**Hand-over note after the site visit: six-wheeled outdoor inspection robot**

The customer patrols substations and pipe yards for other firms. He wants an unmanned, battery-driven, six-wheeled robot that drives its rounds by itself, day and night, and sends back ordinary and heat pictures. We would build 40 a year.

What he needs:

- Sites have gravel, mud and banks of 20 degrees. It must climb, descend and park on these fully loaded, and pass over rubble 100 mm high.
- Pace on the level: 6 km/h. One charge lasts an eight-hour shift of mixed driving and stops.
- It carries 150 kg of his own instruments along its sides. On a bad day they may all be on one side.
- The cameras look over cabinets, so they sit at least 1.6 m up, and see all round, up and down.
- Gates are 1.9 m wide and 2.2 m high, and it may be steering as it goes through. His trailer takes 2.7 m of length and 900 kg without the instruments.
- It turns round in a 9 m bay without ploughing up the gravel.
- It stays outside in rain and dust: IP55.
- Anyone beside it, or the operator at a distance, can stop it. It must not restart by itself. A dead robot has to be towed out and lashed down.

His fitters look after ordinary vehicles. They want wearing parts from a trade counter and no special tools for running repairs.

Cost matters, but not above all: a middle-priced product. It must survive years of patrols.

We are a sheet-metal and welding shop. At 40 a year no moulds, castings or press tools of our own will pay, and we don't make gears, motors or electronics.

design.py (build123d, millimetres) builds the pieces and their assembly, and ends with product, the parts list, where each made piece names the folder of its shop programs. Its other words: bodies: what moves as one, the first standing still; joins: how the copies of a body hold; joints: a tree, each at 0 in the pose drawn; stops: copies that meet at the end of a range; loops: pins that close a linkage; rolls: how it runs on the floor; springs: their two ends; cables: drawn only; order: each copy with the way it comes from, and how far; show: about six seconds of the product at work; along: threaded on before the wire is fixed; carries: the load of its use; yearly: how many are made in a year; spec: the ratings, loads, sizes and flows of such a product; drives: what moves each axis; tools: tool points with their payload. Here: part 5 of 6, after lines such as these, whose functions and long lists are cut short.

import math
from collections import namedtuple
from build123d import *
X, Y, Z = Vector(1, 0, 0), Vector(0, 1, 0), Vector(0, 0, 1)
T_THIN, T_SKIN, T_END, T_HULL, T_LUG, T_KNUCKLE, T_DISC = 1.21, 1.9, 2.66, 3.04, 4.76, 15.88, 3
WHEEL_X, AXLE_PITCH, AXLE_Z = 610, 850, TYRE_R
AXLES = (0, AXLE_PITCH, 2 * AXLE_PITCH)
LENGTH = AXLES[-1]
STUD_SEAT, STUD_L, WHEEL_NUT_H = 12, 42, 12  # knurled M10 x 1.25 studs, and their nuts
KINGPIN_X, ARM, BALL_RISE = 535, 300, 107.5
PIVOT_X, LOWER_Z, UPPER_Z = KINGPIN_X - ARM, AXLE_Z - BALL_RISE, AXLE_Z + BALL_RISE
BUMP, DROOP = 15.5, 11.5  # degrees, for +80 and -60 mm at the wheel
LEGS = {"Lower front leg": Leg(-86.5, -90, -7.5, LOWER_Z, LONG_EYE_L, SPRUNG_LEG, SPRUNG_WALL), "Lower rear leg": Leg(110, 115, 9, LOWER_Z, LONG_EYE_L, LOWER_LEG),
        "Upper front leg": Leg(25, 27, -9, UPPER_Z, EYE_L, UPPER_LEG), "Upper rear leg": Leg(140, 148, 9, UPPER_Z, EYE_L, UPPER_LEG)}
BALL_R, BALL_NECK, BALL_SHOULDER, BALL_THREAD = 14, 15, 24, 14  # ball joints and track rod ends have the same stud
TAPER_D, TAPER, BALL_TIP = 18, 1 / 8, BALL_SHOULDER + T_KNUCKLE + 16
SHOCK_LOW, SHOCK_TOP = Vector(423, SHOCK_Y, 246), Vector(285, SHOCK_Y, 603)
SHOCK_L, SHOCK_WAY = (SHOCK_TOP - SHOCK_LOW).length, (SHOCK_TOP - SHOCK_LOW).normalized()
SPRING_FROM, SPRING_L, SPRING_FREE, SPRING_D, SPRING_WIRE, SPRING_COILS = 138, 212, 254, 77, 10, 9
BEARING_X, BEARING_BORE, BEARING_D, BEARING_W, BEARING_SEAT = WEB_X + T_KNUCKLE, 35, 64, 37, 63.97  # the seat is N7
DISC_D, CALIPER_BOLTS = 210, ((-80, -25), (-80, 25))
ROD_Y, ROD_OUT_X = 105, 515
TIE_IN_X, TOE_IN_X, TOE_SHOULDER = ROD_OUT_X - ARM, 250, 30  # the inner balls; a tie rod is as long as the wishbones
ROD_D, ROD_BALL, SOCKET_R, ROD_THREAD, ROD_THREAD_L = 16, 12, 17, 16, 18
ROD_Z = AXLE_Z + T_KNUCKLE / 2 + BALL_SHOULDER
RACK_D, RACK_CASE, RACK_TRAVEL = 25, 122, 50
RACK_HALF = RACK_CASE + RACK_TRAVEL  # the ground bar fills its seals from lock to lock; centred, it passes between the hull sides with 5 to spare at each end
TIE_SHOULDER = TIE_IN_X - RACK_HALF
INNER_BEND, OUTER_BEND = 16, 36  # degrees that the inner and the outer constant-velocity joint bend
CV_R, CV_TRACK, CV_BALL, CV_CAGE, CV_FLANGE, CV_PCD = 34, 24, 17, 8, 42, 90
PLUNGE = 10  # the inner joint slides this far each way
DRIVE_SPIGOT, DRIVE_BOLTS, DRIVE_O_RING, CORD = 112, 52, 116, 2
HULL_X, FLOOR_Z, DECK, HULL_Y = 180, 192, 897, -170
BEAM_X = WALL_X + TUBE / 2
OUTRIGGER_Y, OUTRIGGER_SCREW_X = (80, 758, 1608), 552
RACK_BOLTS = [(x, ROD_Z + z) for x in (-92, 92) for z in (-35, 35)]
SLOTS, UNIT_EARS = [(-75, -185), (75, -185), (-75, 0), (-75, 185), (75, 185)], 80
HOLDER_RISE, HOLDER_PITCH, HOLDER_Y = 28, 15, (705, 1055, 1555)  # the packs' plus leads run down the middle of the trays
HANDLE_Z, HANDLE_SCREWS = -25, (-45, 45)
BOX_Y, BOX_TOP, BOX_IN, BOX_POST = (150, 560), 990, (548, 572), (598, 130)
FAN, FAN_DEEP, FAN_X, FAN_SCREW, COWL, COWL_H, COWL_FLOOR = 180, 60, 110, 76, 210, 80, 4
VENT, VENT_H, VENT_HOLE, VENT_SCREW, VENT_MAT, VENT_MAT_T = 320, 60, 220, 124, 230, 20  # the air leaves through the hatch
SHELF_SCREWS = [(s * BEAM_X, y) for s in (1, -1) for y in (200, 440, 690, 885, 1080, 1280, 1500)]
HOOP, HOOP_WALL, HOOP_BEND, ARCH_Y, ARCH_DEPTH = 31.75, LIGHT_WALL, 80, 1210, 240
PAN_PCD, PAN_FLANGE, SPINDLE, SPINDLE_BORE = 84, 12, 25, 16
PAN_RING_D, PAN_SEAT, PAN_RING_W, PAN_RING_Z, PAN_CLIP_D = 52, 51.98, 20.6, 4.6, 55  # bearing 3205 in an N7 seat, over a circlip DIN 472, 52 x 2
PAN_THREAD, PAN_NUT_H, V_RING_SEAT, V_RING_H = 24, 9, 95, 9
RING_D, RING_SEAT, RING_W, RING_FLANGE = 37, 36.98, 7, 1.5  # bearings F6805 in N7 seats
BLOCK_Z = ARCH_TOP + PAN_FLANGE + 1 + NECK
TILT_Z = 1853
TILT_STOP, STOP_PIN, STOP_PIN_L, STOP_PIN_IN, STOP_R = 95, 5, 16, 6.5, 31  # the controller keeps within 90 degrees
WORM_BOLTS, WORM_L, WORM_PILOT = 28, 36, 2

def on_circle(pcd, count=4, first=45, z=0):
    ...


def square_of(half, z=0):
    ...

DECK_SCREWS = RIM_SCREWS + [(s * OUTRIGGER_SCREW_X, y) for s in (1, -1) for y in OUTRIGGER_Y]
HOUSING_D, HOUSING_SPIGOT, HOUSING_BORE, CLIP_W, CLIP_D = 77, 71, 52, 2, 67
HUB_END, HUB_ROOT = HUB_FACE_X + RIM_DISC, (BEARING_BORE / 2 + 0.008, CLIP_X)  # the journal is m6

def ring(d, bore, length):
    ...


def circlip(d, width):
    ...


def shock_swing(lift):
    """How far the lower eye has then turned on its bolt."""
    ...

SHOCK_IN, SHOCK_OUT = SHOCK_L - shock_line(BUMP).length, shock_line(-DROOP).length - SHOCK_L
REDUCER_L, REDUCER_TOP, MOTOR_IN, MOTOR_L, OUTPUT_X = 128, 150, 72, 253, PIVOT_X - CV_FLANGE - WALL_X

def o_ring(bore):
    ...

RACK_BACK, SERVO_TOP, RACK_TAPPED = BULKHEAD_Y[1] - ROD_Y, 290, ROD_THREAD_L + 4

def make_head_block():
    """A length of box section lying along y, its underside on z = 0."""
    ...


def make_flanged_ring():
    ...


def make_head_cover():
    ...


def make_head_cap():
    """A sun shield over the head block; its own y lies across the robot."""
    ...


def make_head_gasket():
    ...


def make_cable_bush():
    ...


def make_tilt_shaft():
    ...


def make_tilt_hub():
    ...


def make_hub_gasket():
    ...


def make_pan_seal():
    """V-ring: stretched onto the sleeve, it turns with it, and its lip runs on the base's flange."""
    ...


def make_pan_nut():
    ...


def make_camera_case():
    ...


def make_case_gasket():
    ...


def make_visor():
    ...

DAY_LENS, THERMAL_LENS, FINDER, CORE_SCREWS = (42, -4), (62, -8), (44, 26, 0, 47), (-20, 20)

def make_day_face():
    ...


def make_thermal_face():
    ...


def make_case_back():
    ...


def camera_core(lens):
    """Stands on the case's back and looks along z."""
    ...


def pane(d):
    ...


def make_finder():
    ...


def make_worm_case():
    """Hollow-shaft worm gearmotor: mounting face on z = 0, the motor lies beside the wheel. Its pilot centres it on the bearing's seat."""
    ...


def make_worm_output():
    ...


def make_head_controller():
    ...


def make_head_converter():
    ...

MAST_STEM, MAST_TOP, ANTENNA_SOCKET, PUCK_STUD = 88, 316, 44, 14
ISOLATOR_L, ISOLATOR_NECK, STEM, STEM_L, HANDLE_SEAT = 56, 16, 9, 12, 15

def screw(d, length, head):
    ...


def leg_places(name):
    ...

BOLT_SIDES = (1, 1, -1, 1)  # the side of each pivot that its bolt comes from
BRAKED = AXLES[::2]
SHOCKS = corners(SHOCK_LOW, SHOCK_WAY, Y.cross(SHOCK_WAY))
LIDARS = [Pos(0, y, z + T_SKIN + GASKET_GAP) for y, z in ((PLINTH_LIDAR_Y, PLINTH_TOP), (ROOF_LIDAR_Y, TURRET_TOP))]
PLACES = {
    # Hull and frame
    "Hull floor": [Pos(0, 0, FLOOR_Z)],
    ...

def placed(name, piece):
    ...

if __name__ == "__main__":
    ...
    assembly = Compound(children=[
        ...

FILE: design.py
        *placed("Head block", make_head_block()),  # Head block
        *placed("Pan bearing outer ring", ring(PAN_RING_D, 35.1, PAN_RING_W)),  # Pan bearing outer ring
        *placed("Pan bearing inner ring", ring(35, SPINDLE, PAN_RING_W)),  # Pan bearing inner ring
        *placed("Pan circlip", circlip(PAN_CLIP_D, CLIP_W)),  # Pan circlip
        *placed("Pan seal", make_pan_seal()),  # Pan seal
        *placed("Pan nut", make_pan_nut()),  # Pan nut
        *placed("Tilt bearing outer ring", make_flanged_ring()),  # Tilt bearing outer ring
        *placed("Tilt bearing inner ring", ring(31.3, SPINDLE, RING_W)),  # Tilt bearing inner ring
        *placed("Worm gearmotor", make_worm_case()),  # Worm gearmotor
        *placed("Worm output", make_worm_output()),  # Worm output
        *placed("Pan drive screw", screw(5, 35, "cap")),  # Pan drive screw
        *placed("Tilt drive screw", screw(5, 20, "button")),  # Tilt drive screw
        *placed("Set screw", screw(5, 10, "set")),  # Set screw
        *placed("Tilt shaft", make_tilt_shaft()),  # Tilt shaft
        *placed("Cable bush", make_cable_bush()),  # Cable bush
        *placed("Tilt hub", make_tilt_hub()),  # Tilt hub
        *placed("Hub O-ring", o_ring(SPINDLE)),  # Hub O-ring
        *placed("Hub gasket", make_hub_gasket()),  # Hub gasket
        *placed("Tilt hub screw", screw(4, 12, "cap")),  # Tilt hub screw
        *placed("Hub pin", ring(STOP_PIN + 0.06, 3, STOP_PIN_L)),  # Hub pin
        *placed("Stop pin", ring(STOP_PIN + 0.06, 3, STOP_PIN_L)),  # Stop pin
        *placed("Head gasket", make_head_gasket()),  # Head gasket
        *placed("Head cover", make_head_cover()),  # Head cover
        *placed("Head cover screw", screw(4, 10, "button")),  # Head cover screw
        *placed("Head cap", make_head_cap()),  # Head cap
        *placed("Head cap screw", screw(4, 10, "button")),  # Head cap screw
        *placed("Head controller", make_head_controller()),  # Head controller
        *placed("Head converter", make_head_converter()),  # Head converter
        *placed("Camera case", make_camera_case()),  # Camera case
        *placed("Case gasket", make_case_gasket()),  # Case gasket
        *placed("Visor", make_visor()),  # Visor
        *placed("Visor screw", screw(4, 6, "button")),  # Visor screw
        *placed("Thermal face", make_thermal_face()),  # Thermal face
        *placed("Day face", make_day_face()),  # Day face
        *placed("Case back", make_case_back()),  # Case back
        *placed("Face screw", screw(4, 10, "button")),  # Face screw
        *placed("Back screw", screw(4, 10, "button")),  # Back screw
        *placed("Thermal camera", camera_core(THERMAL_LENS)),  # Thermal camera
        *placed("Day camera", camera_core(DAY_LENS)),  # Day camera
        *placed("Camera screw", screw(4, 10, "button")),  # Camera screw
        *placed("Germanium window", pane(THERMAL_LENS[0])),  # Germanium window
        *placed("Glass window", pane(DAY_LENS[0])),  # Glass window
        *placed("Range finder", make_finder()),  # Range finder
    ])


# ---------------------------------------------------------------- the product

STEEL, STRONG_STEEL, STAINLESS, ALU, ALU_SHEET = "mild steel S235", "structural steel S355", "stainless steel 304", "aluminium 6061-T6", "aluminium 5052-H32"
BEIGE, TAN, DARK, BLACK, SATIN, RUBBER = "#cdc4a8 paint", "#bfa57c paint", "#23262e paint", "#1b1e26 paint", "stainless steel", "black rubber"
COARSE = {4: 0.7, 5: 0.8, 6: 1, 8: 1.25, 10: 1.5, 12: 1.75, 20: 2.5}
WHEEL = "quad-bike wheel: mud tyre 25 x 10-12 on steel rim 12 x 7.5, 4/110"
WHEEL_BEARING = "double-row sealed wheel bearing DAC3564, 35 x 64 x 37"
TILT_BEARING = "flanged sealed ball bearing F6805, 25 x 37 x 7"
PAN_BEARING = "sealed double-row angular contact ball bearing 3205-2RS, 25 x 52 x 20.6"
BALL_JOINT = "press-in suspension ball joint 36 mm with boot, stud with 1:8 taper of 18 and M14 x 1.5"
SHOCK = "coil-over shock absorber, eye to eye 420 open and 331 closed on its squeezed bump rubber, with preload collar"
HALF_SHAFT = "half shaft with a fixed and a plunging constant-velocity joint and boots, 300 between centres, 20 of plunge"
GEARMOTOR = "servo gearmotor 48 V 1.5 kW 3000 rpm, 4.8 N m rated, 12 peak, encoder, 8 N m spring brake, right-angle planetary reducer 50:1"
RACK = "electric steering rack actuator: servo 48 V 750 W with brake and absolute encoder, 50:1 reducer, 30 mm pinion, 100 mm stroke, bar 344 long, rod seals"
TIE_ROD = "adjustable tie rod: inner ball joint M16 x 1.5, gaiter with clips, booted outer joint with 1:8 taper of 18"
TOE_LINK = "adjustable toe link: booted inner ball joint M16 x 1.5, booted outer joint with 1:8 taper of 18"
WORM_DRIVE = "hollow-shaft worm gear servo motor 24 V 15 W, self-locking, 300:1 in all, with encoder and home sensor"
MAIN_SWITCH = "main isolator switch 80 V 500 A, 1000 A for a minute, with lockable handle and panel gasket, IP67"
ROOF_VENT = "roof outlet vent 320 x 320 with pleated filter mat and gasket, IP55"
FRONT_LIDAR, ROOF_LIDAR = "spinning lidar with brushless motor, 32 channels, 12 V 12 W, IP67", "spinning lidar with brushless motor, 16 channels, 12 V 9 W, IP67"
MAST_SET, WHIP_SET = "satellite survey antenna on 5/8-11 pole with gasketed foot", "glass-fibre whip antenna 1.4 GHz with gasketed M12 base"


def made(material, finish):
    return {"material": material, "finish": finish}


def standard(name):
    return {"bought": name}


def bought(name, finish, grams, threads=(), **more):
    return {"bought": name, "finish": finish, "grams": grams, **({"threads": list(threads)} if threads else {}), **more}


def male(d, tip, root, pitch=None):
    return {"male": True, "d": d, "pitch": pitch or COARSE[d], "from": [0, 0, root], "to": [0, 0, tip]}


def female(d, mouth, along, depth, pitch=None):
    return {"male": False, "d": d, "pitch": pitch or COARSE[d], "from": list(mouth), "to": list(Vector(mouth) + along * depth)}


def sealing(head, d, length):
    return bought(f"sealing {head} head screw M{d} x {length}, O-ring under the head", "stainless steel", round(d * d * (length + d) / 150, 1), [male(d, -length, 0)])


def rubber(name, grams):
    return bought(name, RUBBER, grams, material="rubber EPDM")


def edging(length, grams):
    return rubber(f"self-adhesive edge protection strip, {length} long", grams)


def boot(unit, grams):
    return bought(unit, RUBBER, grams, material="rubber CR")


def bonded_cleat(ways, grams):
    return bought(f"push-in cleat with bonded base, {ways}", "black plastic", grams, material="PA6")


def lock_nut(d, height, grams):
    return bought(f"full-height nylon-insert lock nut M{d} to ISO 7040, class 10", "zinc steel", grams, [female(d, (0, 0, 0), Z, height)])


def foam(grams):
    return bought("self-adhesive closed-cell EPDM foam tape, 6.4 thick", "black foam", grams, material="foam")


RIVET_NUT = bought("closed-end blind rivet nut M6, 4 mm spacer head", "zinc steel", 8, [female(6, (0, 0, -2), -Z, 14)])
PANEL_THREAD, LIDAR_THREAD = [male(22, -30, 0, 1.5)], [female(6.35, (0, 0, 0), Z, 10, 1.27)]
PANEL_NUT = bought("panel lock nut M22 x 1.5", "nickel", 8, [female(22, (0, 0, 0), Z, 5, 1.5)])
SPRING_PIN = bought("slotted pin ISO 8752, 5 x 16", "stainless steel", 1.5)
CORE_THREADS = [female(4, (x, 0, 0), Z, 10) for x in CORE_SCREWS]
STUD_THREAD = [male(BALL_THREAD, BALL_TIP, BALL_SHOULDER + T_KNUCKLE - 1, 1.5)]
RACK_END_THREAD, ANCHOR_THREAD = ([male(ROD_THREAD, shoulder + ROD_THREAD_L, shoulder, 1.5)] for shoulder in (TIE_SHOULDER, TOE_SHOULDER))
STUD_NUT = bought("all-metal lock nut M14 x 1.5 to ISO 10513, class 10", "zinc steel", 25, [female(BALL_THREAD, (0, 0, 0), Z, 14.1, 1.5)])

# Bolts of the running gear are class 10.9. Every screw without a lock nut goes in with medium threadlocker.
PIECES = {
    "Hull floor": made(STRONG_STEEL, DARK),
    "Floor rib": made(STRONG_STEEL, DARK),
    "Hull side": made(STRONG_STEEL, DARK),
    "End plate": made(STRONG_STEEL, DARK),
    "End rib": made(STRONG_STEEL, DARK),
    "Bulkhead": made(STRONG_STEEL, DARK),
    "Rack rib": made(STRONG_STEEL, DARK),
    "Bulkhead cap": made(STRONG_STEEL, DARK),
    "Frame beam": made(STEEL, DARK),
    "Top plate": made(STEEL, DARK),
    "Pivot rail": made(STEEL, DARK),
    "Outrigger": made(STEEL, DARK),
    "Outrigger gusset": made(STRONG_STEEL, DARK),
    "Shock post": made(STEEL, DARK),
    "Lower lug": made(STRONG_STEEL, DARK),
    "Upper lug": made(STRONG_STEEL, DARK),
    "Shock lug": made(STRONG_STEEL, DARK),
    "Toe web": made(STRONG_STEEL, DARK),
    "Toe boss": made(STRONG_STEEL, DARK),
    "Gaiter spigot": made(STEEL, DARK),
    "Resistor boss": made(STEEL, DARK),
    "Tow eye": made(STRONG_STEEL, DARK),
    "Side tow eye": made(STRONG_STEEL, DARK),
    "Left pod": made(STEEL, BEIGE),
    "Right pod": made(STEEL, BEIGE),
    "Recess": made(STEEL, BEIGE),
    "Locker": made(STEEL, BEIGE),
    "Side rail": made(STRONG_STEEL, BEIGE),
    "Pod end": made(STEEL, BEIGE),
    "Hose grommet": rubber("split sealing grommet 25, one way of 7", 5),
    "Charge grommet": rubber("split sealing grommet 25, one way of 12", 5),
    "Switch grommet": rubber("split sealing grommet 25, two ways", 5),
    "Resistor grommet": rubber("split sealing grommet 25, one way of 12", 5),
    "Pendant grommet": rubber("split sealing grommet 20 x 5 x 2", 2),
    "Front grommet": rubber("split sealing grommet 25, seven ways", 5),
    "Rear grommet": rubber("split sealing grommet 25, four ways", 5),
    "Blank grommet": rubber("blanking grommet 25", 5),
    "Rail grommet": rubber("blanking grommet 10.5", 1),
    "Window edging": rubber("edge protection strip for 3 mm sheet", 42),
    "Lower front leg": made(STRONG_STEEL, BLACK),
    "Lower rear leg": made(STRONG_STEEL, BLACK),
    "Upper front leg": made(STRONG_STEEL, BLACK),
    "Upper rear leg": made(STRONG_STEEL, BLACK),
    "Arm eye": made(STRONG_STEEL, BLACK),
    "Long arm eye": made(STRONG_STEEL, BLACK),
    "Ball cup": made(STRONG_STEEL, BLACK),
    "Shock seat": made(STRONG_STEEL, BLACK),
    "Pivot bush": bought("flanged plain bush 16 x 24 x 20", "black plastic", 8, material="acetal (POM)"),
    "Pivot sleeve": bought("ground stainless spacer sleeve 16 x 10.2 x 44", "stainless steel", 41),
    "Long pivot sleeve": bought("ground stainless spacer sleeve 16 x 10.2 x 52", "stainless steel", 48),
    "Pivot bolt": standard("ISO4017 M10x70"),
    "Long pivot bolt": standard("ISO4017 M10x80"),
    "Pivot nut": lock_nut(10, 11.9, 13),
    "Ball joint housing": bought(BALL_JOINT, "zinc steel", 135),
    "Ball stud": bought(BALL_JOINT, "blackened steel", 155, STUD_THREAD),
    "Ball joint boot": boot(BALL_JOINT, 3),
    "Ball joint circlip": bought("DIN 472 circlip 36 x 1.5", "blackened steel", 4, material="spring steel", flexible=True),
    "Ball nut": STUD_NUT,
    "Shock body": bought(SHOCK, "#14171f paint", 1100, [male(42, 32, SPRING_FROM + 30, 1.5)]),
    "Preload collar": bought(SHOCK, "#a08c50 paint", 150, [female(42, (0, 0, SPRING_FROM - 38), Z, 44, 1.5)]),
    "Shock rod": bought(SHOCK, "blackened steel", 600),
    "Spring": bought("coil-over spring 2.25 x 10 in, 200 lb/in: 57 bore, 254 free, 35 N/mm", "#10131a paint", 1300, material="spring steel"),
    "Shock bolt": standard("ISO4017 M10x55"),
    "Shock nut": lock_nut(10, 11.9, 13),
    "Knuckle": made(STRONG_STEEL, BLACK),
    "Knuckle ear": made(STRONG_STEEL, BLACK),
    "Bearing housing": made(STRONG_STEEL, BLACK),
    "Steering arm": made(STRONG_STEEL, BLACK),
    "Right steering arm": made(STRONG_STEEL, BLACK),
    "Wheel bearing outer ring": bought(WHEEL_BEARING, "steel", 260),
    "Wheel bearing inner ring": bought(WHEEL_BEARING, "steel", 150),
    "Wheel circlip": bought("DIN 472 circlip 64 x 2", "blackened steel", 12, material="spring steel", flexible=True),
    "Hub": made("alloy steel 42CrMo4", "zinc steel"),
    "Brake disc": made("stainless steel 420", "stainless steel"),
    "Wheel stud": bought("press-in wheel stud M10 x 1.25 x 42, knurl 12, class 10.9", "zinc steel", 38, [male(10, -STUD_L, -16, 1.25)]),
    "Caliper": bought("hydraulic brake caliper, 30 mm piston, with pads", "dark grey paint", 900, [female(8, (*p, BEARING_X), Z, 18) for p in CALIPER_BOLTS]),
    "Caliper bolt": standard("ISO4017 M8x30"),
    "Hose clip": bought("stainless band clip 12 x 0.5 for a tube of 22, with a rubber-coated eye for a hose of 7", "stainless steel", 6, material="stainless steel 304", flexible=True),
    "Rim": bought(WHEEL, "#b3a47c paint", 4500),
    "Tyre": bought(WHEEL, RUBBER, 10000, material="rubber NR"),
    "Wheel nut": bought("all-metal prevailing-torque flange nut M10 x 1.25, class 10", "zinc steel", 14, [female(10, (0, 0, 0), Z, WHEEL_NUT_H, 1.25)]),
    "Hub washer": standard("ISO7089 M20"),
    "Hub nut": lock_nut(20, 22.8, 75),
    "Reducer": bought(GEARMOTOR, "aluminium", 8000, [female(8, p, -Z, 17) for p in square_of(DRIVE_BOLTS)]),
    "Drive motor": bought(GEARMOTOR, "black paint", 7500),
    "Drive output": bought(GEARMOTOR, "steel", 1500, [female(8, p, -Z, 12) for p in on_circle(CV_PCD, z=OUTPUT_X)]),
    "Reducer O-ring": standard("ORING 116x2"),
    "Reducer screw": sealing("cap", 8, 16),
    "Inner CV cup": bought(HALF_SHAFT, "blackened steel", 1200),
    "CV cage": bought(HALF_SHAFT, "steel", 55),
    "Half shaft": bought(HALF_SHAFT, "#5a4f45 paint", 1000),
    "CV boot": boot(HALF_SHAFT, 70),
    "Outer CV bell": bought(HALF_SHAFT, "blackened steel", 1200, [male(20, HUB_END - KINGPIN_X + 30, HUB_END - KINGPIN_X - 2)]),
    "Flange screw": standard("ISO4762 M8x20"),
    "Rack housing": bought(RACK, "dark grey paint", 8500, [female(8, (x, RACK_BACK, z - ROD_Z), -Y, 17) for x, z in RACK_BOLTS]),
    "Rack": bought(RACK, "steel", 1250, [female(ROD_THREAD, (0, 0, s * RACK_HALF), -Z * s, RACK_TAPPED, 1.5) for s in (1, -1)]),
    "Rack screw": standard("ISO4762 M8x16"),
    "Rack collar": rubber("sleeve grommet 50 x 75, for a tube of 40, with a breather hole of 4", 45),
    "Rack end": bought(TIE_ROD, "zinc steel", 250, RACK_END_THREAD),
    "Tie rod": bought(TIE_ROD, "zinc steel", 675),
    "Tie rod stud": bought(TIE_ROD, "blackened steel", 155, STUD_THREAD),
    "Tie rod boot": boot(TIE_ROD, 3),
    "Rack gaiter": boot(TIE_ROD, 60),
    "Toe link anchor": bought(TOE_LINK, "zinc steel", 190, ANCHOR_THREAD),
    "Toe link": bought(TOE_LINK, "zinc steel", 620),
    "Toe link stud": bought(TOE_LINK, "blackened steel", 155, STUD_THREAD),
    "Toe link boot": boot(TOE_LINK, 3),
    "Anchor boot": boot(TOE_LINK, 8),
    "Rod nut": STUD_NUT,
    "Battery": bought("LiFePO4 battery pack 51.2 V 100 Ah, 200 A rated, 350 A peak, with BMS protection, thermistors, CAN socket, 250 A fuse and touch-proof 350 A plug, IP67", "#27476e paint", 48000),
    "Rib nut": bought("closed-end blind rivet nut M6, countersunk", "zinc steel", 6, RIVET_NUT["threads"]),
    "Battery screw": standard("ISO4762 M6x16"),
    "Isolator": bought(MAIN_SWITCH, "black plastic", 620, [male(24, ISOLATOR_NECK, 0, 1.5), female(4, (0, 0, ISOLATOR_NECK + STEM_L), -Z, 10)]),
    "Isolator nut": bought("panel lock nut M24 x 1.5", "nickel", 20, [female(24, (0, 0, 0), Z, 6, 1.5)]),
    "Isolator handle": bought(MAIN_SWITCH, "red plastic", 25),
    "Isolator screw": standard("ISO4762 M4x10"),
    "Driver tray": made(ALU_SHEET, "aluminium"),
    "Tray lug": made(STEEL, DARK),
    "Tray screw": standard("ISO7380 M6x12"),
    "Tray edging": rubber("edge protection strip for 5 mm sheet", 19),
    "Lead holder": bonded_cleat("two ways of 13", 12),
    "Wheel driver": bought("servo driver 48 V, 40 A rated, 100 A peak, CAN, brake output with release input, safe torque off", "black paint", 1100),
    "Steering driver": bought("servo driver 48 V, 20 A rated, 50 A peak, CAN, brake output with release input, safe torque off", "black paint", 700),
    "Brake actuator": bought("electric brake actuator 24 V 120 W with tandem master cylinder, one circuit an axle, and reservoir", "aluminium", 2600),
    "Power box": bought("power box 80 V: 500 A fuse, two 500 A contactors with 24 V coils and mirror contacts, precharge, shunt with CAN, 30 A key relay, fused outputs", "#d9622b plastic", 5200),
    "Converter 24 V": bought("DC-DC converter 48 V to 24 V 20 A, fused outputs", "aluminium", 1100),
    "Converter 12 V": bought("DC-DC converter 48 V to 12 V 15 A, fused outputs", "aluminium", 900),
    "Vehicle controller": bought("vehicle controller 24 V 8 W, two CAN buses", "dark grey paint", 600),
    "Tray unit nut": standard("CLINCH M4"),
    "Tray unit screw": standard("ISO4762 M4x10"),
    "Braking resistor": bought("braking resistor 1.4 ohm, 1 kW rated, 2.5 kW for two minutes, with thermal switch, heat shield and touch guard, IP65", "black paint", 2400),
    "Resistor screw": standard("ISO4762 M6x16"),
    "Frame nut": RIVET_NUT,
    "Deck seal": foam(130),
    "Deck": made(ALU_SHEET, BEIGE),
    "Hood nut": RIVET_NUT,
    "Deck unit nut": RIVET_NUT,
    "Deck unit screw": standard("ISO7380 M6x20"),

    "Upstand": made("aluminium 6063-T6", "aluminium"),
    "Deck cleat": bonded_cleat("six ways of 7 to 20", 70),
    "Edge cleat": bonded_cleat("four ways of 7 to 13", 28),
    "Chopper cleat": bonded_cleat("one way of 14", 9),
    "Feed cleat": bonded_cleat("one way of 20", 14),
    "Hose holder": bonded_cleat("two ways of 7", 12),
    "Well edging": edging(206, 8),
    "Short well edging": edging(94, 4),
    "Post nut": standard("CLINCH M6"),
    "End band": made(ALU_SHEET, BEIGE),
    "Fascia": made(ALU_SHEET, BEIGE),
    "Fascia pad": made(ALU_SHEET, BEIGE),
    "Deck screw": standard("ISO7380 M6x16"),
    "Shelf": made(ALU_SHEET, "aluminium"),
    "Wide notch edging": edging(330, 13),
    "Notch edging": edging(210, 8),
    "Shelf screw": standard("ISO7380 M6x20"),
    "Computer": bought("fanless navigation and video computer 24 V 60 W", "dark grey paint", 3200),
    "Network switch": bought("Ethernet switch, 8 ports, 12 V 6 W", "#27476e paint", 500),
    "Safety relay": bought("safety relay 24 V 5 W, PL e: four two-channel inputs with test pulses, monitored reset, contactor feedback, four force-guided 6 A outputs", "#e0b400 plastic", 450),
    "Satellite receiver": bought("RTK satellite receiver with inertial unit 12 V 4 W", "#b02a25 paint", 600),
    "Stop receiver": bought("fail-safe wireless stop receiver 868 MHz, 24 V 2 W, two safety contacts", "#e0b400 plastic", 250),
    "Radio": bought("mesh radio and cellular router 12 V 15 W", "black paint", 700),
    "Lidar interface": bought("lidar interface box: fused 12 V 3 A supply to the sensor, Ethernet port", "black plastic", 150),
    "Release relay": bought("brake release relay 24 V 10 A, two force-guided contacts in series, with terminals for an enabling switch and two stop contacts", "#e0b400 plastic", 250),
    "Fan controller": bought("speed controller for two fans, 24 V 5 A, with stall alarm", "black plastic", 150),
    "Brake chopper": bought("brake chopper for a 48 V bus, 100 A, switching at 59 V, two outputs, thermal switch inputs, CAN", "aluminium", 700),
    "Shelf unit nut": standard("CLINCH M4"),
    "Shelf unit screw": standard("ISO4762 M4x10"),
    "Board standoff": standard("STANDOFF M3x12"),
    "Safety board": made("FR4", "green"),
    "Board screw": standard("ISO4762 M3x8"),
    "Nose": made(STAINLESS, SATIN),
    "Left cheek": made(STAINLESS, SATIN),
    "Right cheek": made(STAINLESS, SATIN),
    "Left temple": made(STAINLESS, SATIN),
    "Right temple": made(STAINLESS, SATIN),
    "Left skirt": made(STAINLESS, SATIN),
    "Right skirt": made(STAINLESS, SATIN),
    "Left carrier": made(STEEL, DARK),
    "Right carrier": made(STEEL, DARK),
    "Carrier web": made(STEEL, DARK),
    "Nose nut": standard("CLINCH M5"),
    "Nose screw": standard("ISO7380 M5x8"),
    "Left shroud": made(STAINLESS, SATIN),
    "Right shroud": made(STAINLESS, SATIN),
    "Shroud nut": standard("CLINCH M5"),
    "Shroud screw": sealing("button", 5, 8),
    "Upper rail": made(STRONG_STEEL, BEIGE),
    "Lower rail": made(STRONG_STEEL, BEIGE),
    "Rear lower rail": made(STRONG_STEEL, BEIGE),
    "Rail foot": made(STEEL, BEIGE),
    "Bumper stay": made(STEEL, BEIGE),
    "Bumper plate": made("steel DC01", BEIGE),
    "Stay bolt": standard("ISO4017 M8x25"),
    "Stay nut": standard("ISO7040 M8"),
    "Rail bolt": standard("ISO4017 M10x25"),
    "Rail nut": standard("ISO7040 M10"),
    "Pod grommet": rubber("snap-in cable grommet 10.5 x 4 x 9.5", 1),
    "Plate grommet": rubber("snap-in cable grommet 12.5 x 9 x 2", 0.5),
    "Radar": bought("77 GHz obstacle radar 12 V 6 W, CAN, IP67", "#20242b plastic", 320),
    "Radar nut": standard("CLINCH M4"),
    "Radar screw": standard("ISO7380 M4x10"),
    "Driving camera": bought("wide-angle driving camera 12 V 2 W, IP67, M12 stud", "black plastic", 60, [male(12, -14, 0, 1)]),
    "Driving camera nut": standard("ISO4035 M12x1"),
    "Sonar": bought("ultrasonic range sensor M18, 12 V 0.5 W", "black plastic", 40, [male(18, -30, 0, 1)]),
    "Sonar nut": bought("sensor lock nut M18 x 1", "nickel", 7, [female(18, (0, 0, 0), Z, 4, 1)]),
    "Stop button": bought("latching emergency stop button 22 mm, three NC contacts 24 V 3 A, IP67 with two moulded leads", "#6e1a1c plastic", 70, PANEL_THREAD),
    "Stop nut": PANEL_NUT,
    "Reset button": bought("push button 22 mm, one NO contact 24 V 3 A, IP67 with moulded lead", "#27476e plastic", 50, PANEL_THREAD),
    "Release socket": bought("two-pole socket 24 V 10 A with cap, IP67, 22 mm panel mount", "black plastic", 50, PANEL_THREAD),
    "Charge socket": bought("charge socket 60 V 30 A with cap, IP67, 22 mm panel mount", "#d9622b plastic", 110, PANEL_THREAD),
    "Key switch": bought("key switch 22 mm, 60 V 5 A, IP67 with moulded lead", "chrome", 70, PANEL_THREAD),
    "Panel nut": PANEL_NUT,
    "Release pendant": bought("three-position enabling grip switch 24 V 3 A, two contacts, with 5 m coiled lead, IP66", "#e0b400 plastic", 420),
    "Pendant clip": bought("tool clip 36 with bonded base", "black plastic", 5, material="PA6"),
    "Pod door": made(ALU_SHEET, BEIGE),
    "Door handle": bought("bow handle, 90 mm centres", "black plastic", 60, [female(6, (x, 0, 0), Z, 14) for x in HANDLE_SCREWS]),
    "Handle screw": standard("ISO7380 M6x10"),
    "Door nut": standard("CLINCH M4"),
    "Door screw": standard("ISO7380 M4x8"),
    "Box post": bought("hexagon spacer M6 x 93, male-female", "zinc steel", 55, [male(6, -9, 0), female(6, (0, 0, BOX_TOP - DECK), -Z, 14)]),
    "Side box": made(ALU_SHEET, BEIGE),
    "Box screw": standard("ISO7380 M6x10"),
    "Box lid": made(ALU_SHEET, BEIGE),
    "Lid nut": standard("CLINCH M4"),
    "Lid screw": standard("ISO7380 M4x8"),
    "Hood": made(ALU_SHEET, BEIGE),
    "Hood base": made(ALU_SHEET, BEIGE),
    "Arch bearer": made(ALU_SHEET, BEIGE),
    "Air duct": made(ALU_SHEET, BEIGE),
    "Duct edging": edging(130, 5),
    "Duct grommet": rubber("split sealing grommet 25, two ways", 5),
    "Mast plate": made(ALU_SHEET, BEIGE),
    "Whip plate": made(ALU_SHEET, BEIGE),
    "Eye pad": made(ALU_SHEET, BEIGE),
    "Left hood side": made(ALU_SHEET, BEIGE),
    "Right hood side": made(ALU_SHEET, BEIGE),
    "Panel rim": made(ALU_SHEET, BEIGE),
    "Panel ledge": made(ALU_SHEET, BEIGE),
    "Left wing": made(ALU_SHEET, BEIGE),
    "Right wing": made(ALU_SHEET, BEIGE),
    "Plinth": made(ALU_SHEET, BEIGE),
    "Left plinth side": made(ALU_SHEET, BEIGE),
    "Right plinth side": made(ALU_SHEET, BEIGE),
    "Turret": made(ALU_SHEET, BEIGE),
    "Turret front": made(ALU_SHEET, BEIGE),
    "Turret back": made(ALU_SHEET, BEIGE),
    "Mast grommet": rubber("split sealing grommet 20 x 5 x 2", 2),
    "Turret grommet": rubber("split sealing grommet 20 x 6 x 2", 2),
    "Hood seal": foam(130),
    "Hood screw": standard("ISO7380 M6x20"),
    "Hatch nut": RIVET_NUT,
    "Hatch seal": foam(42),
    "Hatch": made(ALU_SHEET, BEIGE),
    "Hatch screw": standard("ISO7380 M6x20"),
    "Roof vent": bought(ROOF_VENT, "#cdc4a8 plastic", 680, [female(5, p, Z, 12) for p in square_of(VENT_SCREW)]),
    "Vent filter mat": bought(ROOF_VENT, "white plastic", 150, material="felt"),
    "Vent screw": standard("ISO7380 M5x12"),
    "Ledge nut": RIVET_NUT,
    "Panel seal": foam(30),
    "Service panel": made(ALU_SHEET, BEIGE),
    "Panel screw": standard("ISO7380 M6x20"),
    "Lifting eye": bought("lifting eye nut DIN 582 M8", "stainless steel", 50, [female(8, (0, 0, 0), Z, 8.5)]),
    "Eye screw": sealing("button", 8, 16),
    "Fan": bought("fan 180 x 60, 24 V 30 W, 150 m3/h at 130 Pa, with finger guard", "black plastic", 700, [female(4, p, Z, 20) for p in square_of(FAN_SCREW)]),
    "Fan cowl": bought("rain cowl for a 180 mm fan, with filter mat and gasket, IP55", "#cdc4a8 plastic", 380),
    "Fan screw": sealing("button", 4, 16),
    "Front lidar base": bought(FRONT_LIDAR, "#6d7578 paint", 350, LIDAR_THREAD),
    "Front lidar window": bought(FRONT_LIDAR, "#06203a plastic", 70),
    "Front lidar cap": bought(FRONT_LIDAR, "#6d7578 paint", 220),
    "Front lidar rotor": bought(FRONT_LIDAR, "black plastic", 360),
    "Roof lidar base": bought(ROOF_LIDAR, "#6d7578 paint", 350, LIDAR_THREAD),
    "Roof lidar window": bought(ROOF_LIDAR, "#0a3468 plastic", 150),
    "Roof lidar rotor": bought(ROOF_LIDAR, "black plastic", 360),
    "Lidar pad": made("rubber EPDM", RUBBER),
    "Lidar screw": bought("button head screw 1/4-20 UNC x 3/8", "stainless steel", 4, [male(6.35, -9.5, 0, 1.27)]),
    "Turret window": bought("glass window 38 x 50 x 2", "clear", 10, material="glass"),
    "Stereo boss": made(ALU, BEIGE),
    "Stereo camera": bought("stereo depth camera 12 V 4 W", "#15161c plastic", 180),
    "Stereo screw": standard("ISO4762 M3x25"),
    "Mast foot": bought(MAST_SET, "#3a3a40 paint", 250),
    "Mast stem": bought(MAST_SET, "aluminium", 50),
    "Mast pole": bought(MAST_SET, "#d89a12 paint", 130),
    "Satellite antenna": bought(MAST_SET, "#2b3442 plastic", 380),
    "Mast screw": sealing("button", 5, 16),
    "Mast nut": standard("CLINCH M5"),
    "Whip base": bought(WHIP_SET, "chrome", 120, [male(12, -24, 0)]),
    "Whip": bought(WHIP_SET, "#2a2f3a plastic", 110),
    "Whip tip": bought(WHIP_SET, "chrome", 10),
    "Whip nut": standard("ISO7040 M12"),
    "Cellular antenna": bought("low-profile cellular antenna with gasketed M12 stud", "black plastic", 110, [male(12, -PUCK_STUD, 0, 1)]),
    "Stop antenna": bought("low-profile antenna 868 MHz with gasketed M12 stud", "black plastic", 110, [male(12, -PUCK_STUD, 0, 1)]),
    "Antenna nut": standard("ISO4035 M12x1"),
    "Hoop": made(STRONG_STEEL, BEIGE),
    "Arch skin": made(STEEL, BEIGE),
    "Camera seat": made(STEEL, BEIGE),
    "Arch foot": made(STEEL, BEIGE),
    "Foot gasket": made("rubber EPDM", RUBBER),
    "Arch grommet": rubber("split sealing grommet 20 x 6 x 10.5", 5),
    "Seat grommet": rubber("split sealing grommet 20 x 6 x 5", 3),
    "Arch nut": standard("CLINCH M6"),
    "Arch screw": sealing("button", 6, 16),
    "Pan base": made(ALU, TAN),
    "Pan base screw": standard("ISO7380 M8x18"),
    "Slip ring": bought("capsule slip ring 16 mm, 12 ways, 3 A and Ethernet", "black plastic", 20),
    "Pan sleeve": made(ALU, TAN),
    "Head block": made(ALU, TAN),
    "Pan bearing outer ring": bought(PAN_BEARING, "steel", 120),
    "Pan bearing inner ring": bought(PAN_BEARING, "steel", 60),
    "Pan circlip": bought("DIN 472 circlip 52 x 2", "blackened steel", 8, material="spring steel", flexible=True),
    "Pan seal": bought("V-ring seal V-95A", RUBBER, 14, material="rubber NBR"),
    "Pan nut": bought("slotted self-locking shaft nut M24 x 1.5", "zinc steel", 45, [female(PAN_THREAD, (0, 0, -PAN_NUT_H / 2), Z, PAN_NUT_H, 1.5)]),
    "Tilt bearing outer ring": bought(TILT_BEARING, "steel", 16),
    "Tilt bearing inner ring": bought(TILT_BEARING, "steel", 10),
    "Worm gearmotor": bought(WORM_DRIVE, "dark grey paint", 620, [female(5, p, Z, 14) for p in square_of(WORM_BOLTS)]),
    "Worm output": bought(WORM_DRIVE, "brass", 150, [female(5, (0, -21, WORM_L + 6), Y, 8.5)]),
    "Pan drive screw": standard("ISO4762 M5x35"),
    "Tilt drive screw": sealing("button", 5, 20),
    "Set screw": standard("ISO4026 M5x10"),
    "Tilt shaft": made("stainless steel 303", SATIN),
    "Cable bush": bought("ribbed push-in cable bush 12 x 9", "black plastic", 0.4, material="PA6"),
    "Tilt hub": made(ALU, TAN),
    "Hub O-ring": standard("ORING 25x2"),
    "Hub gasket": made("rubber EPDM", RUBBER),
    "Tilt hub screw": sealing("cap", 4, 12),
    "Hub pin": SPRING_PIN,
    "Stop pin": SPRING_PIN,
    "Head gasket": made("rubber EPDM", RUBBER),
    "Head cover": made(ALU_SHEET, TAN),
    "Head cover screw": standard("ISO7380 M4x10"),
    "Head cap": made(ALU_SHEET, "#6b5a40 paint"),
    "Head cap screw": sealing("button", 4, 10),
    "Head controller": bought("two-axis motor controller 24 V 2 x 3 A with Ethernet hub, separate motor supply and fused 12 V camera outlets, on adhesive pad", "green plastic", 70),
    "Head converter": bought("potted DC-DC converter 24 V to 12 V 2.5 A, on adhesive pad", "black plastic", 45),
    "Camera case": made("aluminium 6063-T6", TAN),
    "Case gasket": made("rubber EPDM", RUBBER),
    "Visor": made(ALU_SHEET, "#6b5a40 paint"),
    "Visor screw": standard("ISO7380 M4x6"),
    "Thermal face": made(ALU_SHEET, TAN),
    "Day face": made(ALU_SHEET, TAN),
    "Case back": made(ALU_SHEET, TAN),
    "Face screw": standard("ISO7380 M4x10"),
    "Back screw": standard("ISO7380 M4x10"),
    "Thermal camera": bought("thermal camera 384 x 288 with 50 mm lens, 12 V 4 W", "black plastic", 600, CORE_THREADS),
    "Day camera": bought("zoom block camera 2560 x 1440, 12 V 5 W", "black plastic", 450, CORE_THREADS),
    "Camera screw": sealing("button", 4, 10),
    "Germanium window": bought("germanium window 72 x 3", "#8b8a96 paint", 65, material="glass"),
    "Glass window": bought("glass window 52 x 3", "clear", 16, material="glass"),
    "Range finder": bought("laser range finder with window, 12 V 2 W", "#9aa0a8 plastic", 90),
}
for name, piece in PIECES.items():
    if "bought" not in piece:
        piece["folder"] = name.lower().replace(" ", "_")


def every(*names):
    return [f"{name}-{k + 1}" for name in names for k in range(len(PLACES[name]))]


def share(k, count, *names):
    """The k-th of so many equal shares of those pieces' copies."""
    return [copy for name in names for copy in every(name)[k * len(PLACES[name]) // count:(k + 1) * len(PLACES[name]) // count]]


def put(copies, way=None, travel=40, path=None, **more):
    step = {"put": [copies] if isinstance(copies, str) else list(copies), **more}
    if path:
        step["path"] = [list(move) for move in path]
    elif way is not None:
        step.update({"from": list(way), "travel": travel})
    return step


def own_frame(copy):
    name, number = copy.rsplit("-", 1)
    return Plane(PLACES[name][int(number) - 1])


def axial(copies, travel=30, sign=1):
    """Steps that bring each copy in along its own axis."""
    ways = {}
    for copy in copies:
        ways.setdefault(tuple(round(sign * v, 4) + 0 for v in own_frame(copy).z_dir), []).append(copy)
    return [put(group, way, travel) for way, group in ways.items()]


def edgewise(copies, sign=1):
    """Steps that push each strip of edging on along its own x."""
    return [put(copy, own_frame(copy).x_dir * sign, 110) for copy in copies]


def group(name, *steps):
    return {"group": name, "steps": list(steps)}


def joined(how, copy, *others):
    return [[copy, other, how] for other in others]


def hinge(name, on, at, axis, kind="hinge", **more):
    return {"name": name, "type": kind, "on": on, "moves": name, "at": list(at), "axis": list(axis), **more}


WHEELS = [f"{axle} {side}" for axle in ("front", "middle", "rear") for side in ("left", "right")]
bodies, joins, loops, stops, springs, drives, corner_steps = {"hull": [], "rack": every("Rack", "Rack end")}, [], [], [], [], [], []
joints = [hinge("rack", "hull", (0, ROD_Y, ROD_Z), X, "slide", range=[-RACK_TRAVEL, RACK_TRAVEL])]
stops += [{"joint": "rack", "at": s * RACK_TRAVEL, "between": [end, "Rack housing-1"]} for s, end in zip((-1, 1), every("Rack end"))]
drives.append({"joint": "rack", "by": ["Rack housing-1", "Rack-1"], "rated": 5000, "peak": 12000, "speed": 45, "brake": True})

for k, wheel in enumerate(WHEELS):
    side, axle, out = (1, -1)[k % 2], AXLES[k // 2], X * (1, -1)[k % 2]

    def mine(*names):
        return share(k, 6, *names)

    def spot(x, y, z):
        return [side * x, axle + y, z]

    eyes, cups, bushes, sleeves, cages = mine("Long arm eye", "Arm eye"), mine("Ball cup"), mine("Pivot bush"), mine("Long pivot sleeve", "Pivot sleeve"), mine("CV cage")
    housings, studs, boots, clips, ears_ = (mine(name) for name in ("Ball joint housing", "Ball stud", "Ball joint boot", "Ball joint circlip", "Knuckle ear"))
    track_rod = share(k, 2, "Rack end", "Tie rod", "Tie rod stud", "Tie rod boot", "Rack gaiter") if k < 2 else share(k - 2, 4, "Toe link anchor", "Toe link", "Toe link stud", "Toe link boot", "Anchor boot")
    (rod_inner, rod, rod_stud, rod_boot, inner_boot), steering_arm = track_rod, f"{('Steering arm', 'Right steering arm')[k % 2]}-{k // 2 + 1}"
    disc, caliper, caliper_bolts, hose_clips = (share(k % 2 + k // 4 * 2, 4, name) if axle in BRAKED else [] for name in ("Brake disc", "Caliper", "Caliper bolt", "Hose clip"))
    (knuckle, housing, outer_ring, inner_ring, hub, bell, seat, shock, shock_rod, spring) = mine(
        "Knuckle", "Bearing housing", "Wheel bearing outer ring", "Wheel bearing inner ring", "Hub", "Outer CV bell", "Shock seat", "Shock body", "Shock rod", "Spring")
    lower, upper, carrier, link, drive, inner, shaft, outer, turning, damper, piston = (f"{wheel} {part}" for part in (
        "lower arm", "upper arm", "knuckle", "track rod", "drive", "inner cage", "half shaft", "outer cage", "wheel", "damper", "damper rod"))
    legs = mine(*LEGS)
    bodies |= {lower: [*legs[:2], *eyes[:2], *bushes[:4], cups[0], housings[0], clips[0], seat, mine("Shock bolt")[0], mine("Shock nut")[0]],
               upper: [*legs[2:], *eyes[2:], *bushes[4:], cups[1], housings[1], clips[1], *hose_clips],
               carrier: [knuckle, *ears_, housing, steering_arm, outer_ring, rod_stud, rod_boot, *studs, *boots, *caliper, *caliper_bolts, *mine("Wheel circlip", "Ball nut", "Rod nut")],
               link: [rod] if k < 2 else [rod, inner_boot], drive: mine("Drive output", "Inner CV cup", "Flange screw"), inner: cages[:1], shaft: mine("Half shaft", "CV boot"), outer: cages[1:],
               turning: [hub, inner_ring, bell, *disc, *mine("Wheel stud", "Rim", "Tyre", "Wheel nut", "Hub washer", "Hub nut")],
               damper: [shock, *mine("Preload collar")], piston: [shock_rod]}
    shock_way = Plane(SHOCKS[k]).z_dir
    # the wishbones ride between the robot's weight and the spring; the damper's piston and bump rubber end their travel
    joints += [hinge(lower, "hull", spot(PIVOT_X, 0, LOWER_Z), -Y * side, range=[-DROOP, BUMP], holds_by="load"),
               hinge(upper, "hull", spot(PIVOT_X, 0, UPPER_Z), -Y * side, range=[-DROOP, BUMP], holds_by="load"),
               hinge(carrier, lower, spot(KINGPIN_X, 0, LOWER_Z), Z, "ball", range={"tilt": [-17, 17], "lean": [-17, 17], "turn": [-33, 33]}),
               hinge(link, "rack" if k < 2 else "hull", spot(TIE_IN_X if k < 2 else TOE_IN_X, ROD_Y, ROD_Z), X, "ball", range=[-20, 20]),
               hinge(turning, carrier, spot(WHEEL_X, 0, AXLE_Z), X),
               hinge(drive, "hull", spot(HULL_X, 0, AXLE_Z), X),
               hinge(inner, drive, spot(PIVOT_X, 0, AXLE_Z), out, "turn-slide", about=list(Z), range={"slide": [-PLUNGE, PLUNGE], "turn": [-INNER_BEND, INNER_BEND]}),
               hinge(shaft, inner, spot(PIVOT_X, 0, AXLE_Z), Y, range=[-INNER_BEND, INNER_BEND]),
               hinge(outer, shaft, spot(KINGPIN_X, 0, AXLE_Z), Y, range=[-OUTER_BEND, OUTER_BEND]),
               hinge(damper, lower, spot(*SHOCK_LOW), -Y * side, range=[shock_swing(BUMP), shock_swing(-DROOP)]), hinge(piston, damper, spot(*SHOCK_TOP), shock_way, "slide", range=[-SHOCK_IN, SHOCK_OUT])]
    loops += [{"between": [upper, carrier], "type": "ball", "at": spot(KINGPIN_X, 0, UPPER_Z), "axis": list(Z)},
              {"between": [link, carrier], "type": "ball", "at": spot(ROD_OUT_X, ROD_Y, ROD_Z), "axis": list(Z)},
              {"between": [outer, turning], "at": spot(KINGPIN_X, 0, AXLE_Z), "axis": list(Z)},
              {"between": [piston, "hull"], "at": spot(*SHOCK_TOP), "axis": list(Y)}]
    stops += [{"joint": lower, "at": end, "between": [shock_rod, shock]} for end in (-DROOP, BUMP)]
    stops += [{"joint": f"{inner}.slide", "at": end, "between": [copy, *mine("Inner CV cup")]} for end, copy in ((-PLUNGE, *mine("Half shaft")), (PLUNGE, cages[0]))]
    springs.append({"copy": spring, "from": [damper, spot(*(SHOCK_LOW + SHOCK_WAY * SPRING_FROM))], "to": [piston, spot(*(SHOCK_LOW + SHOCK_WAY * (SPRING_FROM + SPRING_L)))]})
    # 4.8 N m x 50 x 0.9 = 216 N m, and the driver limits the peak to 400; 3000 rpm / 50 = 60 rpm, which is 7.2 km/h.
    # Laden, a slope of 20 degrees asks 180 N m a wheel, a short ramp of 30 degrees 350 of the hardest-worked; the brake holds 400
    drives.append({"joint": drive, "by": mine("Reducer", "Drive output"), "rated": 216, "peak": 400, "speed": 360, "brake": True})
    # MIG welds
    for n, leg in enumerate(legs):
        joins += joined("weld", leg, eyes[n], cups[n // 2]) + joined("press", eyes[n], *bushes[2 * n:2 * n + 2])
    joins += joined("weld", seat, legs[0]) + joined("weld", knuckle, housing, steering_arm, *ears_) + joined("weld", f"Hull side-{k % 2 + 1}", *mine("Lower lug", "Upper lug", "Shock lug", "Shock post"))
    joins += joined("weld", *mine("Shock post", "Shock lug"), f"Frame beam-{k % 2 + 1}") + joined("weld", f"Pivot rail-{k % 2 + 1}", *mine("Upper lug", "Shock post"))
    joins += [[a, b, "press"] for a, b in (*zip(cups, housings), (housing, outer_ring), (hub, inner_ring))] + joined("press", hub, *mine("Wheel stud"))
    joins += joined("clamp", legs[2], *hose_clips)
    # each nut draws its stud's taper tight in the seat, and a puller frees it
    joins += [[*pair, "press"] for pair in zip((*ears_, steering_arm), (*studs, rod_stud))]
    if k < 2:
        joins += joined("weld", f"Gaiter spigot-{k + 1}", f"Hull side-{k + 1}") + joined("clamp", f"Gaiter spigot-{k + 1}", inner_boot)
    else:
        joins += joined("weld", f"Toe web-{k - 1}", f"Toe boss-{k - 1}", f"Hull side-{k % 2 + 1}", f"Pivot rail-{k % 2 + 1}")
    arms = [group(name, put(cups[n]), *(put(legs[m], Plane(leg_places(list(LEGS)[m])[k]).z_dir * -1) for m in (2 * n, 2 * n + 1)), put(eyes[2 * n:2 * n + 2], -out),
                  *([put(seat, Z)] if n == 0 else []), *axial(bushes[4 * n:4 * n + 4], 20), put(sleeves[2 * n], -Y, 55), put(sleeves[2 * n + 1], Y, 55),
                  put([housings[n], studs[n], boots[n]], Z * (2 * n - 1), 85), put(clips[n], Z * (2 * n - 1), 10))
            for n, name in enumerate((lower, upper))]
    corner_steps += [
        *arms, group(f"{wheel} hub", put(hub), *([put(disc, -out, 60)] if disc else []), *axial(mine("Wheel stud"), 45)),
        group(carrier, put(knuckle), put(housing, out), put([steering_arm, *ears_], -out), put([outer_ring, inner_ring], out, 45), put(mine("Wheel circlip"), out, 15),
              put(f"@{wheel} hub", out, 50), *([put(caliper, -Y, 60), *axial(caliper_bolts, 31)] if caliper else []), put(track_rod, Z, 60), put(mine("Rod nut"), -Z, 18)),
        # the ball nuts are run down and torqued on the bench, with 100 free between the studs' tips for key and socket
        group(f"{wheel} corner", put(f"@{carrier}"), put(f"@{lower}", -Z, 80), put(f"@{upper}", Z, 80), *axial(mine("Ball nut"), 18)),
        put(mine("Inner CV cup", "CV cage", "Half shaft", "CV boot", "Outer CV bell"), out, 80), *axial(mine("Flange screw")),
        # the hub slides onto the half shaft, and the four eyes into their forks; the track rod's inner joint, which spins on its ball,
        # is then screwed home by its hexagon, at the front with the rack run out to that side
        put(f"@{wheel} corner", out, 550), put(mine("Hub washer"), out), put(mine("Hub nut"), out),
        *(put(bolt, path=[Y * (back * s), Z * rise]) for bolt, s, back, rise in zip(mine("Long pivot bolt", "Pivot bolt"), BOLT_SIDES, (81, 81, 71, 71), (-120, -120, 60, 60))),
        *(put(nut_, path=[Y * (-19 * s), Z * rise]) for nut_, s, rise in zip(mine("Pivot nut"), BOLT_SIDES, (-120, -120, 60, 60))),
        group(f"{wheel} strut", put([shock, shock_rod]), put(spring, -shock_way, 380), put(mine("Preload collar"), -shock_way, 170)),
        put(f"@{wheel} strut", path=[out * 34 + Z * 20, -Y * 200, out * 400]), *(step for copy in mine("Shock bolt") for step in axial([copy], 56)),
        *(step for copy in mine("Shock nut") for step in axial([copy], 18))]

bodies |= {"pan": every("Pan sleeve", "Head block", "Pan bearing outer ring", "Pan circlip", "Pan seal", "Tilt bearing outer ring", "Worm gearmotor", "Pan drive screw", "Tilt drive screw", "Stop pin",
                        "Head gasket", "Head cover", "Head cover screw", "Head cap", "Head cap screw", "Head controller", "Head converter"),
           "tilt": [*every("Tilt bearing inner ring"), "Worm output-2", *every("Set screw")[1:], *every(
               "Tilt shaft", "Cable bush", "Tilt hub", "Hub O-ring", "Hub gasket", "Tilt hub screw", "Hub pin", "Camera case", "Case gasket", "Visor", "Visor screw", "Thermal face", "Day face", "Case back", "Face screw", "Back screw",
               "Thermal camera", "Day camera", "Camera screw", "Germanium window", "Glass window", "Range finder")],
           "front lidar": ["Front lidar rotor-1"], "roof lidar": ["Roof lidar rotor-1"]}
joints += [hinge("pan", "hull", (0, ARCH_Y, BLOCK_Z), Z), hinge("tilt", "pan", (0, ARCH_Y, TILT_Z), -X, range=[-TILT_STOP, TILT_STOP]),
           *(hinge(name, "hull", place.position, Z) for name, place in zip(("front lidar", "roof lidar"), LIDARS))]
stops += [{"joint": "tilt", "at": s * TILT_STOP, "between": ["Hub pin-1", pin]} for s, pin in zip((1, -1), every("Stop pin"))]
# pan and tilt have no brake of their own: their worms lock themselves
drives += [{"joint": "pan", "by": ["Worm output-1", "Worm gearmotor-1"], "rated": 5, "peak": 10, "speed": 60, "brake": True},
           {"joint": "tilt", "by": ["Worm gearmotor-2", "Worm output-2"], "rated": 5, "peak": 10, "speed": 30, "brake": True},
           *({"joint": name.lower(), "by": [f"{name} base-1", f"{name} rotor-1"], "rated": 0.02, "peak": 0.05, "speed": 3600} for name in ("Front lidar", "Roof lidar"))]

TRAY_NUTS, TRAY_UNIT_SCREWS = ((every(name)[:2 * len(SLOTS)], every(name)[2 * len(SLOTS):]) for name in ("Tray unit nut", "Tray unit screw"))
BUMPER_RAILS = list(zip(every("Upper rail"), every("Lower rail", "Rear lower rail")))
# MIG welds in the frame, bumpers and arch; TIG welds, ground flush, in the deck, nose and hood. The skins of hull and hood are welded watertight
for k, hand in enumerate(("Left", "Right")):
    side, beam, pod, end = f"Hull side-{k + 1}", f"Frame beam-{k + 1}", f"{hand} pod-1", f"End plate-{k + 1}"
    joins += joined("weld", side, beam, f"Pivot rail-{k + 1}", *every("Tray lug")[k::2], *share(k, 2, "Resistor boss"), *every("Hull floor", "End plate", "Bulkhead"))
    joins += joined("weld", f"Side tow eye-{k + 1}", f"Pivot rail-{k + 1}", side) + joined("weld", f"Tow eye-{k + 1}", "End plate-2")
    joins += joined("weld", beam, *every("Outrigger")[k::2], *every("End plate", "Bulkhead", "Top plate")) + joined("weld", end, f"Top plate-{k + 1}")
    joins += joined("weld", f"Rack rib-{k + 1}", "Bulkhead-2", *every("Hull side")) + joined("weld", f"Bulkhead cap-{k + 1}", every("Bulkhead")[2::2][k], *every("Frame beam"))
    for gusset, outrigger in zip(every("Outrigger gusset")[k::2], every("Outrigger")[k + 2::2]):
        joins += joined("weld", gusset, side, beam, outrigger)
    joins += joined("weld", end, *share(k, 2, "End rib"), *every("Pivot rail")) + joined("weld", side, *every("End rib")) + joined("snap", end, *share(k, 2, "Rail grommet"))
    joins += joined("weld", pod, *every("Outrigger", "Recess", "Locker")[k::2], f"Side rail-{k + 1}", f"Pod end-{k + 1}", f"Pod end-{4 - k}")
    joins += joined("weld", f"End band-{k + 1}", "Deck-1", f"Fascia-{k + 1}") + joined("weld", f"Fascia-{k + 1}", *share(k, 2, "Fascia pad"))
    joins += joined("weld", f"{hand} cheek-1", "Nose-1", f"{hand} skirt-1", f"{hand} temple-1") + joined("weld", f"{hand} temple-1", "Nose-1", f"{hand} skirt-1")
    joins += joined("weld", f"Carrier web-{k + 1}", side, f"{hand} carrier-1") + joined("press", f"{hand} carrier-1", *every("Nose nut")[k::2])
    joins += joined("weld", f"{hand} hood side-1", "Hood-1", "Hood base-1", "Arch bearer-1", f"{hand} wing-1") + joined("weld", f"{hand} plinth side-1", "Plinth-1", "Hood-1", "Hood base-1")
    joins += joined("weld", f"Panel rim-{k + 1}", f"{hand} hood side-1", f"Panel ledge-{k + 1}")
    joins += joined("crimp", f"Panel ledge-{k + 1}", *share(k, 2, "Ledge nut")) + joined("glue", f"Panel seal-{k + 1}", f"Panel ledge-{k + 1}")
    for rail in BUMPER_RAILS[k]:
        joins += joined("weld", rail, *share(k, 2, "Rail foot", "Bumper stay", "Bumper plate"))
    joins += joined("weld", f"Hoop-{k + 1}", *every("Arch skin", "Arch foot", "Camera seat"))
    joins += joined("press", f"Driver tray-{k + 1}", *TRAY_NUTS[k]) + joined("press", f"Side box-{k + 1}", *share(k, 2, "Lid nut"))
    joins += joined("press", side, *share(k, 2, "Shroud nut")) + joined("press", pod, *share(k, 2, "Door nut")) + joined("press", f"Bumper plate-{k + 1}", *share(k, 2, "Radar nut"))
    joins += joined("snap", side, *every("Hose grommet", "Rack collar")[k::2]) + joined("snap", f"Bumper plate-{k + 1}", f"Plate grommet-{k + 1}")
for copy, (x, y) in zip(every("Frame nut"), DECK_SCREWS + SHELF_SCREWS):
    holder = f"Outrigger-{2 * OUTRIGGER_Y.index(y) + 1 + (x < 0)}" if abs(x) > BEAM_X else f"Frame beam-{1 + (x < 0)}" if abs(x) == BEAM_X else f"Top plate-{1 + (y > 0)}"
    joins += joined("crimp", holder, copy)
joins += joined("crimp", "Deck-1", *every("Hood nut", "Deck unit nut")) + joined("crimp", "Hood-1", *every("Hatch nut"))
joins += [[f"Floor rib-{k // 2 + 1}", copy, "crimp"] for k, copy in enumerate(every("Rib nut"))]
joins += [[*pair, "snap"] for pair in zip(every("Bulkhead", "Driver tray"), every("Window edging", "Tray edging"))]
joins += joined("glue", "Deck-1", *every("Upstand", "Deck cleat", "Hose holder")) + [[f"Driver tray-{1 + (y > LENGTH / 2)}", copy, "glue"] for copy, y in zip(every("Lead holder"), HOLDER_Y)]
*DECK_CLEATS, BULKHEAD_CLEAT = every("Edge cleat", "Chopper cleat", "Feed cleat")
joins += joined("glue", "Deck-1", *DECK_CLEATS, *every("Well edging", "Short well edging")) + joined("glue", every("Bulkhead")[-1], BULKHEAD_CLEAT)
joins += joined("glue", "Shelf-1", *every("Wide notch edging", "Notch edging")) + joined("glue", "Air duct-1", *every("Duct edging"))
joins += joined("glue", "Locker-2", *every("Pendant clip")) + joined("snap", "Release pendant-1", *every("Pendant clip"))
joins += joined("snap", "Deck-1", *every("Resistor grommet"), "Pendant grommet-1") + joined("snap", "Locker-2", "Pendant grommet-2")
joins += joined("press", "Pan sleeve-1", *every("Pan bearing outer ring")) + joined("press", "Head block-1", *every("Stop pin")) + [[*pair, "press"] for pair in zip(every("Tilt hub"), every("Hub pin"))]
# the tilt shaft slides through its bearings, and is bonded there with retaining compound
joins += joined("press", "Head block-1", *every("Tilt bearing outer ring")) + joined("glue", "Tilt shaft-1", *every("Tilt bearing inner ring"))
joins += [[*pair, "press"] for pair in zip(every("Tilt shaft", "Camera case"), every("Cable bush"))]
joins += [[holder, f"{name} grommet-1", "snap"] for name, holder in (
    ("Front", "End plate-1"), ("Blank", "End plate-1"), ("Rear", "End plate-2"), ("Charge", "Deck-1"), ("Switch", "Deck-1"),
    ("Pod", "Pod end-1"), ("Duct", "Air duct-1"), ("Mast", "Hood-1"), ("Turret", "Turret-1"), ("Arch", "Arch bearer-1"), ("Seat", "Camera seat-1"))]
joins += joined("weld", "Hull floor-1", *every("End plate", "Bulkhead")) + [[rib, sheet, "weld"] for rib in every("Floor rib") for sheet in every("Hull floor", "Hull side")]
joins += joined("weld", "Hood-1", *every("Hood base", "Arch bearer", "Air duct", "Mast plate", "Whip plate", "Eye pad", "Plinth", "Turret", "Turret front", "Turret back")) + joined("weld", "Hood base-1", "Plinth-1")
joins += joined("weld", "Turret-1", "Turret front-1", "Turret back-1") + joined("weld", "Turret front-1", *every("Stereo boss"))
joins += joined("press", "Deck-1", *every("Post nut")) + joined("press", "Shelf-1", *every("Board standoff", "Shelf unit nut"))
joins += joined("press", "Arch bearer-1", *every("Arch nut")) + joined("press", "Mast plate-1", *every("Mast nut"))
joins += joined("glue", "Thermal face-1", "Germanium window-1", "Range finder-1") + joined("glue", "Day face-1", "Glass window-1") + joined("glue", "Turret front-1", *every("Turret window"))
joins += joined("glue", "Pan base-1", "Slip ring-1") + joined("glue", "Head block-1", "Head controller-1", "Head converter-1")
joins += joined("glue", "Deck seal-1", *every("Frame beam")) + joined("glue", "Hood seal-1", "Deck-1") + joined("glue", "Hatch seal-1", "Hood-1")


def with_nuts(sheet, nuts):
    """Clinch nuts are pressed in while their sheet is still loose."""
    return group(sheet, put(sheet), *axial(nuts, 8))


SIDES = ((0, X), (1, -X))
ENDS = ((0, -Y), (1, Y))
order = [
    # the frame is welded and coated
    put("Hull floor-1"), put(every("Bulkhead", "Floor rib"), Z),
    *(step for k, out in SIDES for step in (with_nuts(f"Hull side-{k + 1}", share(k, 2, "Shroud nut")), put(f"@Hull side-{k + 1}", out))),
    put(every("Rack rib"), Y), put(every("Tray lug"), Z, 400),
    *(step for k, out in ENDS for step in (group(f"end {k + 1}", put(f"End plate-{k + 1}"), put(share(k, 2, "End rib"), -out)), put(f"@end {k + 1}", out, 70))),
    put(every("Frame beam"), Z), put(every("Top plate", "Bulkhead cap"), Z), *(put(f"Pivot rail-{k + 1}", out) for k, out in SIDES), *(put(every("Outrigger", "Shock post")[k::2], out) for k, out in SIDES),
    *(put(every("Outrigger gusset")[k::2], out) for k, out in SIDES),
    *(step for k in range(4) for step in (group(f"toe bracket {k + 1}", put(f"Toe web-{k + 1}"), *axial([f"Toe boss-{k + 1}"], sign=-1)), put(f"@toe bracket {k + 1}", SIDES[k % 2][1]))),
    *axial(every("Gaiter spigot")), *axial(every("Resistor boss"), sign=-1), *(put([c for n in range(k, 6, 2) for c in share(n, 6, "Lower lug", "Upper lug", "Shock lug")], out) for k, out in SIDES),
    *(step for (k, out), hand in zip(SIDES, ("Left", "Right")) for step in (
        put(f"Carrier web-{k + 1}", out), with_nuts(f"{hand} carrier-1", every("Nose nut")[k::2]), put(f"@{hand} carrier-1", out),
        group(f"{hand} pod", put(f"{hand} pod-1"), *axial(share(k, 2, "Door nut"), 8), put(f"Recess-{k + 1}", path=[-out * 5, -Y * 420]), put(f"Locker-{k + 1}", path=[-out * 5, Y * 750]),
              put(f"Side rail-{k + 1}", -Z), put(f"Pod end-{k + 1}", -Y), put(f"Pod end-{4 - k}", Y)),
        put(f"@{hand} pod", out, 100))), *(put(copy, way) for copy, way in zip(every("Side tow eye", "Tow eye"), (X, -X, Y, Y))), put(every("Frame nut", "Rib nut"), Z, 20),
    # drives, steering and the six corners
    *(step for k in range(6) for step in (
        group(f"drive {k + 1}", put(share(k, 6, "Reducer", "Drive motor", "Drive output")), *axial(share(k, 6, "Reducer O-ring"))), put(f"@drive {k + 1}", path=[X * (-20, 20)[k % 2], Z * 700]))),
    # the steering actuator goes in whole, with its bar centred
    *axial(every("Reducer screw")), put(every("Rack housing", "Rack"), Z, 650), put(every("Rack screw"), path=[Y * 45, Z * 650]), *axial(every("Rack collar"), 100, -1),
    *corner_steps, put(every("Hose clip"), in_place="wound"),
    # batteries and power electronics
    *(put(copy, path=[Y * 22, Z * 700]) for copy in every("Window edging")), put("Isolator-1", path=[-Y * 110, Z * 400]), *axial(every("Isolator nut")), *axial(every("Isolator handle")), *axial(every("Isolator screw")),
    put(every("Battery"), Z, 720), *axial(every("Battery screw")), *axial(every("Braking resistor"), 60), *axial(every("Resistor screw")),
